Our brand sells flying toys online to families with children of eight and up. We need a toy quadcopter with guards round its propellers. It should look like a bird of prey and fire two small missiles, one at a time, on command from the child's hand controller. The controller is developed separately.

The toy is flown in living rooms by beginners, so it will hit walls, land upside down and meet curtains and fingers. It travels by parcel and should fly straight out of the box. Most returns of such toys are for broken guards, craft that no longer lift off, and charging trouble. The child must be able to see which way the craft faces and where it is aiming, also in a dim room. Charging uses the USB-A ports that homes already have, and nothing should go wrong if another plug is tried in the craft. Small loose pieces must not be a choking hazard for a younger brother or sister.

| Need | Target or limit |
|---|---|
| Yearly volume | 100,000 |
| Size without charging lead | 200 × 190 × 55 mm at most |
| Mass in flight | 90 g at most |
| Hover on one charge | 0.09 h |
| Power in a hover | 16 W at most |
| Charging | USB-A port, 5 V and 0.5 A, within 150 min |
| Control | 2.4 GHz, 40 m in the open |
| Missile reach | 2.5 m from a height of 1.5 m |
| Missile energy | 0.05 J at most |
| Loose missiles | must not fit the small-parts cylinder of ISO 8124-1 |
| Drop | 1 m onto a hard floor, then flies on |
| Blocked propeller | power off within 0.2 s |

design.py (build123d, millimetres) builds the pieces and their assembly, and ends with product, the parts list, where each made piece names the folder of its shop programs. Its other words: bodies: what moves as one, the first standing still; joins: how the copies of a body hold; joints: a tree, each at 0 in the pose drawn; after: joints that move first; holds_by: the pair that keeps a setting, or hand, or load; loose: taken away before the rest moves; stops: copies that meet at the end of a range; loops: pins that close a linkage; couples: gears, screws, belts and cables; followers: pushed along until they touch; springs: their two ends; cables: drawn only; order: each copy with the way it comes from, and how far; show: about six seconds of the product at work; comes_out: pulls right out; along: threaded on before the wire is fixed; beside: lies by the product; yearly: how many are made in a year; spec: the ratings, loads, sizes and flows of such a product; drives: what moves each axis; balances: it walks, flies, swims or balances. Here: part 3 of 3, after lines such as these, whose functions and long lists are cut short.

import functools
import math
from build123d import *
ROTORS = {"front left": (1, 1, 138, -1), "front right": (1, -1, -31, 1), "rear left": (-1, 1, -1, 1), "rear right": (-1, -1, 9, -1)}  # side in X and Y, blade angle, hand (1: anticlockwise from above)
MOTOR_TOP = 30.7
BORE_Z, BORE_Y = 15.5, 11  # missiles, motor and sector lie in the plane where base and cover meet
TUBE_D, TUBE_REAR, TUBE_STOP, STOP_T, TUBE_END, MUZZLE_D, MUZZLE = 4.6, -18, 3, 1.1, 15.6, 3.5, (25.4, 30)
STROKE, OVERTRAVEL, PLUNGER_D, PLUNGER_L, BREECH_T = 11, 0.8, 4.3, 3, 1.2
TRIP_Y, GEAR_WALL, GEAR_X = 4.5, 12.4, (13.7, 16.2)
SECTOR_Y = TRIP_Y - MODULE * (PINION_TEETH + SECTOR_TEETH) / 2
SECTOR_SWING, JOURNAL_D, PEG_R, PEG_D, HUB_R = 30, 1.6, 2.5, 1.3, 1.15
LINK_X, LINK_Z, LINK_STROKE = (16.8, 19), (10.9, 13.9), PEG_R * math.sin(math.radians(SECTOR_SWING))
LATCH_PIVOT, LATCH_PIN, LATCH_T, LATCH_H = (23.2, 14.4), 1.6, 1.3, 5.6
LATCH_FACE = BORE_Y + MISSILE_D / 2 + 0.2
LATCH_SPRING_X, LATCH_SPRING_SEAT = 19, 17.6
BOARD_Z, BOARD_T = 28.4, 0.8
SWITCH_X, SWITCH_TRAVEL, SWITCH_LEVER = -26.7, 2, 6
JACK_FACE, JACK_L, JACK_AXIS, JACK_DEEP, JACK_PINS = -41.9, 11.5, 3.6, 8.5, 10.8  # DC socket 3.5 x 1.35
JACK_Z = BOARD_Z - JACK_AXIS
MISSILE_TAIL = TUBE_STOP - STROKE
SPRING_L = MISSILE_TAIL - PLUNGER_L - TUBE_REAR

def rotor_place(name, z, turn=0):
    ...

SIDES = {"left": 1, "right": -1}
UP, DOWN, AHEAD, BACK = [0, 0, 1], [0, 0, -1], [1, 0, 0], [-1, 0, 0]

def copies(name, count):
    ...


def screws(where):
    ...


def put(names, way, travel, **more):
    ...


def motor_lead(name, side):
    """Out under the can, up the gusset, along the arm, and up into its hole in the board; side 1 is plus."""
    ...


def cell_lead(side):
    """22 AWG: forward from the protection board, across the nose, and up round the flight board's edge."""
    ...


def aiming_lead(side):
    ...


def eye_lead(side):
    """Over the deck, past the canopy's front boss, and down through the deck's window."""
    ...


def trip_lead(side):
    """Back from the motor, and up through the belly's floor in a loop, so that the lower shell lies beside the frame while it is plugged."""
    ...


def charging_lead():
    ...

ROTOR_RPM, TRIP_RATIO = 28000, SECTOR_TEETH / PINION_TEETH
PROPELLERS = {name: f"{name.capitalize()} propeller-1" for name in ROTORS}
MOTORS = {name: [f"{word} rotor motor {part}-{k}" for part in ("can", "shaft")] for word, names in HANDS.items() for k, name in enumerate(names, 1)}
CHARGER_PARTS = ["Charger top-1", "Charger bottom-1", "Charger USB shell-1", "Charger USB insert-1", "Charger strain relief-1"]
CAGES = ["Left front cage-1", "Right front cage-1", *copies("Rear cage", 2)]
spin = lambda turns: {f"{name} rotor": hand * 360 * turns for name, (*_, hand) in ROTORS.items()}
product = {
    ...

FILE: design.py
    "joints": [
        *({"name": f"{name} rotor", "type": "hinge", "on": "craft", "moves": f"{name} rotor", "at": list(rotor_place(name, MOTOR_TOP).position), "axis": UP} for name in ROTORS),
        {"name": "sector", "type": "hinge", "on": "craft", "moves": "sector", "at": [GEAR_X[0], SECTOR_Y, BORE_Z], "axis": AHEAD, "range": [-SECTOR_SWING, SECTOR_SWING]},
        {"name": "pinion", "type": "hinge", "on": "craft", "moves": "pinion", "at": [GEAR_WALL, TRIP_Y, BORE_Z], "axis": AHEAD},
        {"name": "link", "type": "slide", "on": "craft", "moves": "link", "at": [sum(LINK_X) / 2, 0, sum(LINK_Z) / 2], "axis": [0, 1, 0], "range": [-LINK_STROKE, LINK_STROKE]},
        *(joint for k, (name, side) in enumerate(SIDES.items(), 1) for joint in (
            {"name": f"{name} latch", "type": "hinge", "on": "craft", "moves": f"{name} latch", "at": [LATCH_PIVOT[0], side * LATCH_PIVOT[1], BORE_Z], "axis": [0, 0, -side], "range": [0, 12.5]},
            {"name": f"{name} missile", "type": "slide", "on": "craft", "moves": f"{name} missile", "at": [MUZZLE[0], side * BORE_Y, BORE_Z], "axis": AHEAD, "range": [-OVERTRAVEL, 70], "comes_out": True,
             "after": {"sector": side * SECTOR_SWING}, "holds_by": [f"Latch-{k}", f"Missile-{k}"]},
            {"name": f"{name} plunger", "type": "slide", "on": "craft", "moves": f"{name} plunger", "at": [MISSILE_TAIL, side * BORE_Y, BORE_Z], "axis": AHEAD, "range": [-OVERTRAVEL, STROKE]})),
        {"name": "power switch", "type": "slide", "on": "craft", "moves": "switch lever", "at": [SWITCH_X, 0, BOARD_Z - 2], "axis": [0, -1, 0], "range": [0, SWITCH_TRAVEL], "holds_by": ["Power switch body-1", "Power switch lever-1"]},
        {"name": "charge plug", "type": "slide", "on": "craft", "moves": "charge plug", "at": [JACK_FACE, 0, JACK_Z], "axis": BACK, "range": [0, 11], "loose": True},
    ],
    "stops": [
        {"joint": "sector", "at": SECTOR_SWING, "between": ["Sector gear-1", "Launcher base-1"]},
        {"joint": "sector", "at": -SECTOR_SWING, "between": ["Sector gear-1", "Launcher cover-1"]},
        *({"joint": f"{name} latch", "at": 0, "between": [f"Latch-{k}", "Launcher cover-1"]} for k, name in enumerate(SIDES, 1)),
        *({"joint": f"{name} plunger", "at": end, "between": [f"Plunger-{k}", "Launcher cover-1"]} for k, name in enumerate(SIDES, 1) for end in (-OVERTRAVEL, STROKE)),
    ],
    "couples": [{"follows": "pinion", "drive": "sector", "ratio": -TRIP_RATIO, "between": ["Pinion-1", "Sector gear-1"]}],
    "loops": [{"between": ["link", "sector"], "type": "slot", "along": UP, "at": [sum(LINK_X) / 2, SECTOR_Y, BORE_Z - PEG_R], "axis": AHEAD}],
    "followers": [follower for k, name in enumerate(SIDES, 1) for follower in (
        {"joint": f"{name} latch", "between": [f"Latch-{k}", "Release link-1"], "toward": -1},
        {"joint": f"{name} plunger", "between": [f"Plunger-{k}", f"Missile-{k}"], "toward": 1})],
    "springs": [spring for k, (name, side) in enumerate(SIDES.items(), 1) for spring in (
        {"copy": f"Launch spring-{k}", "from": ["craft", [TUBE_REAR, side * BORE_Y, BORE_Z]], "to": [f"{name} plunger", [TUBE_REAR + SPRING_L, side * BORE_Y, BORE_Z]]},
        {"copy": f"Latch spring-{k}", "from": ["craft", [LATCH_SPRING_X, side * LATCH_SPRING_SEAT, BORE_Z]], "to": [f"{name} latch", [LATCH_SPRING_X, side * (LATCH_FACE + LATCH_T), BORE_Z]]})],
    # A rotor motor has 0.84 mN m/A and 0.4 ohm, and the cell 0.05 ohm. It hovers at 22000 rpm, 1 mN m and 1.2 A. At full throttle it lifts 32 g at 28000 rpm and 1.9 A, which draws a cell of 3.7 V down to 3.3 V.
    # The launcher's motor gets 1.3 A, even from a spent cell at 3.1 V: the sector has 6 x 0.92 mN m, less 15%, and needs 2.5 mN m to trip a latch (3.2 at a friction of 0.3).
    "drives": [
        *({"joint": f"{name} rotor", "by": MOTORS[name], "rated": 0.001, "peak": 0.003, "speed": ROTOR_RPM * 6} for name in ROTORS),
        {"joint": "sector", "by": ["Launcher motor can-1", "Launcher motor shaft-1"], "rated": 0.0025, "peak": 0.0047, "speed": 6000},
    ],
    # Supply rails
    #   VBAT  3.7 V (3.1 to 4.2), 3.5 A in a hover and 9.2 A at full throttle on a full cell: from the cell, behind its own protection board, to the rotors and the launcher's bridge
    #   +2V8  2.8 V, 70 mA, from a low-dropout regulator behind the slide switch: controller, radio, gyro, barometer and the two lights. Switched off, every motor's gate is pulled down.
    #   DC    4.2 V, 0.3 A, from the charging lead through the tail socket, a resettable fuse of 0.5 A and a MOSFET switch to the cell. The switch is open with no plug in, on a shorted or reversed lead, and over 4.4 V.
    # Loads
    #   four rotor motors, 2.3 A each at most: a low-side MOSFET, a shunt and a flyback diode each, two leads of 28 AWG inside each arm; over 3.6 A for 0.1 s (a jammed blade) the controller stops all four
    #   launcher motor, held to 1.3 A in pulses of 0.1 s: an H-bridge, two leads through the belly's floor; the latch's spring centres it again
    #   eye LED: a controller output and a resistor; aiming light: a low-side MOSFET; two leads each to the head
    #   While the cell is charged, the controller keeps the rotors off. The stop is on the hand controller.
    "cables": [
        *(motor_lead(name, side) for name in ROTORS for side in (1, -1)),
        *(wire(side) for wire in (cell_lead, aiming_lead, eye_lead, trip_lead) for side in (1, -1)),
        charging_lead(),
    ],
    # The rotors' leads are soldered once the board is screwed down. The lower shell stands on its skids with the cell in its pocket; the frame leans on its right edge while they are plugged together, and is then lowered onto it.
    # The plugs come crimped on their leads, and are listed where they are plugged in
    "order": [
        {"put": ["Frame-1"]},
        {"group": "canopy", "steps": [{"put": ["Canopy-1"]}, put("Honeycomb backing-1", DOWN, 15), put("Eye lens-1", DOWN, 15), put("Eye LED-1", DOWN, 12), put("Beak-1", DOWN, 12)]},
        put("@canopy", UP, 20),
        put(screws("canopy"), DOWN, 15),
        *(put(MOTORS[name], DOWN, 20) for name in ROTORS),
        put(copies("Motor pad", 4), DOWN, 8),
        {"group": "board", "steps": [
            {"put": ["Flight board-1"]}, put([*copies("Lead socket", 2), "Battery socket-1", "Aerial-1", "Barometer-1"], UP, 8), put("Launcher socket-1", DOWN, 8),
            put(["Power switch body-1", "Power switch lever-1"], DOWN, 8), put("Charge socket-1", DOWN, 8), put("Barometer foam-1", UP, 8)]},
        put("@board", DOWN, 20),
        put(screws("board"), DOWN, 15),
        put("Aiming light-1", DOWN, 12),
        {"group": "gears", "steps": [{"put": ["Launcher motor can-1", "Launcher motor shaft-1"]}, put("Pinion-1", AHEAD, 6), put("Sector gear-1", AHEAD, 8)]},
        {"group": "launcher", "steps": [
            {"put": ["Launcher cover-1"]}, put("Release link-1", UP, 12), put("@gears", UP, 15), put(copies("Latch", 2), UP, 10), put(copies("Latch spring", 2), UP, 8),
            put(copies("Missile", 2), UP, 8), put(copies("Plunger", 2), UP, 8), put(copies("Launch spring", 2), UP, 8), put("Launcher base-1", UP, 12), put(screws("launcher"), DOWN, 12)]},
        {"group": "belly", "steps": [
            {"put": ["Lower shell-1"]}, put("@launcher", DOWN, 20), put(copies("Skid", 2), DOWN, 20), put(screws("skids"), DOWN, 22),
            put("Battery cell-1", UP, 12), put("Battery cushion-1", UP, 8)]},
        *({"put": [f"Lead plug-{k}"], "path": [[3.5, 0, 0], [0, 0, -15]]} for k in (1, 2)),
        put("Launcher plug-1", DOWN, 15),
        {"put": ["Battery plug-1"], "path": [[4.6, 0, 0], [0, 0, -15]]},
        put("@belly", DOWN, 25),
        put(screws("shell"), DOWN, 22),
        put(list(PROPELLERS.values()), UP, 12),
        put(CAGES, UP, 20),
        put(["Charge plug grip-1", "Charge plug barrel-1"], BACK, 20),
        put(CHARGER_PARTS, UP, 10),
    ],
    "beside": CHARGER_PARTS,
    "show": [
        {"move": {"charge plug": 11}, "seconds": 0.6},
        {"move": {"power switch": SWITCH_TRAVEL}, "seconds": 0.3},
        {"light": True, "seconds": 0.4},
        {"move": spin(4), "seconds": 1.6, "steady": True},
        {"move": {**spin(5), "sector": SECTOR_SWING}, "seconds": 0.4, "steady": True},
        {"move": {**spin(7), "left missile": 70}, "seconds": 0.7, "steady": True},
        {"move": {**spin(9), "sector": -SECTOR_SWING}, "seconds": 0.7, "steady": True},
        {"move": {**spin(11), "right missile": 70}, "seconds": 0.7, "steady": True},
        {"move": {**spin(13), "sector": 0}, "seconds": 0.7, "steady": True},
    ],
    "spec": {
        "size": [None, None, 50],  # 180 x 170 in plan without the charging lead
        "grams": 85,
        "volts": 3.7,
        "watts": 16,
        "run_hours": 0.09,
        "rpm": ROTOR_RPM,
        "use": "toy",
        "drop_mm": 1000,
        "work": [{"drive": "sector", "by": "motor", "out": "left latch", "travel": 11, "newtons": 6.2, "rated": 4.7}],
    },
}
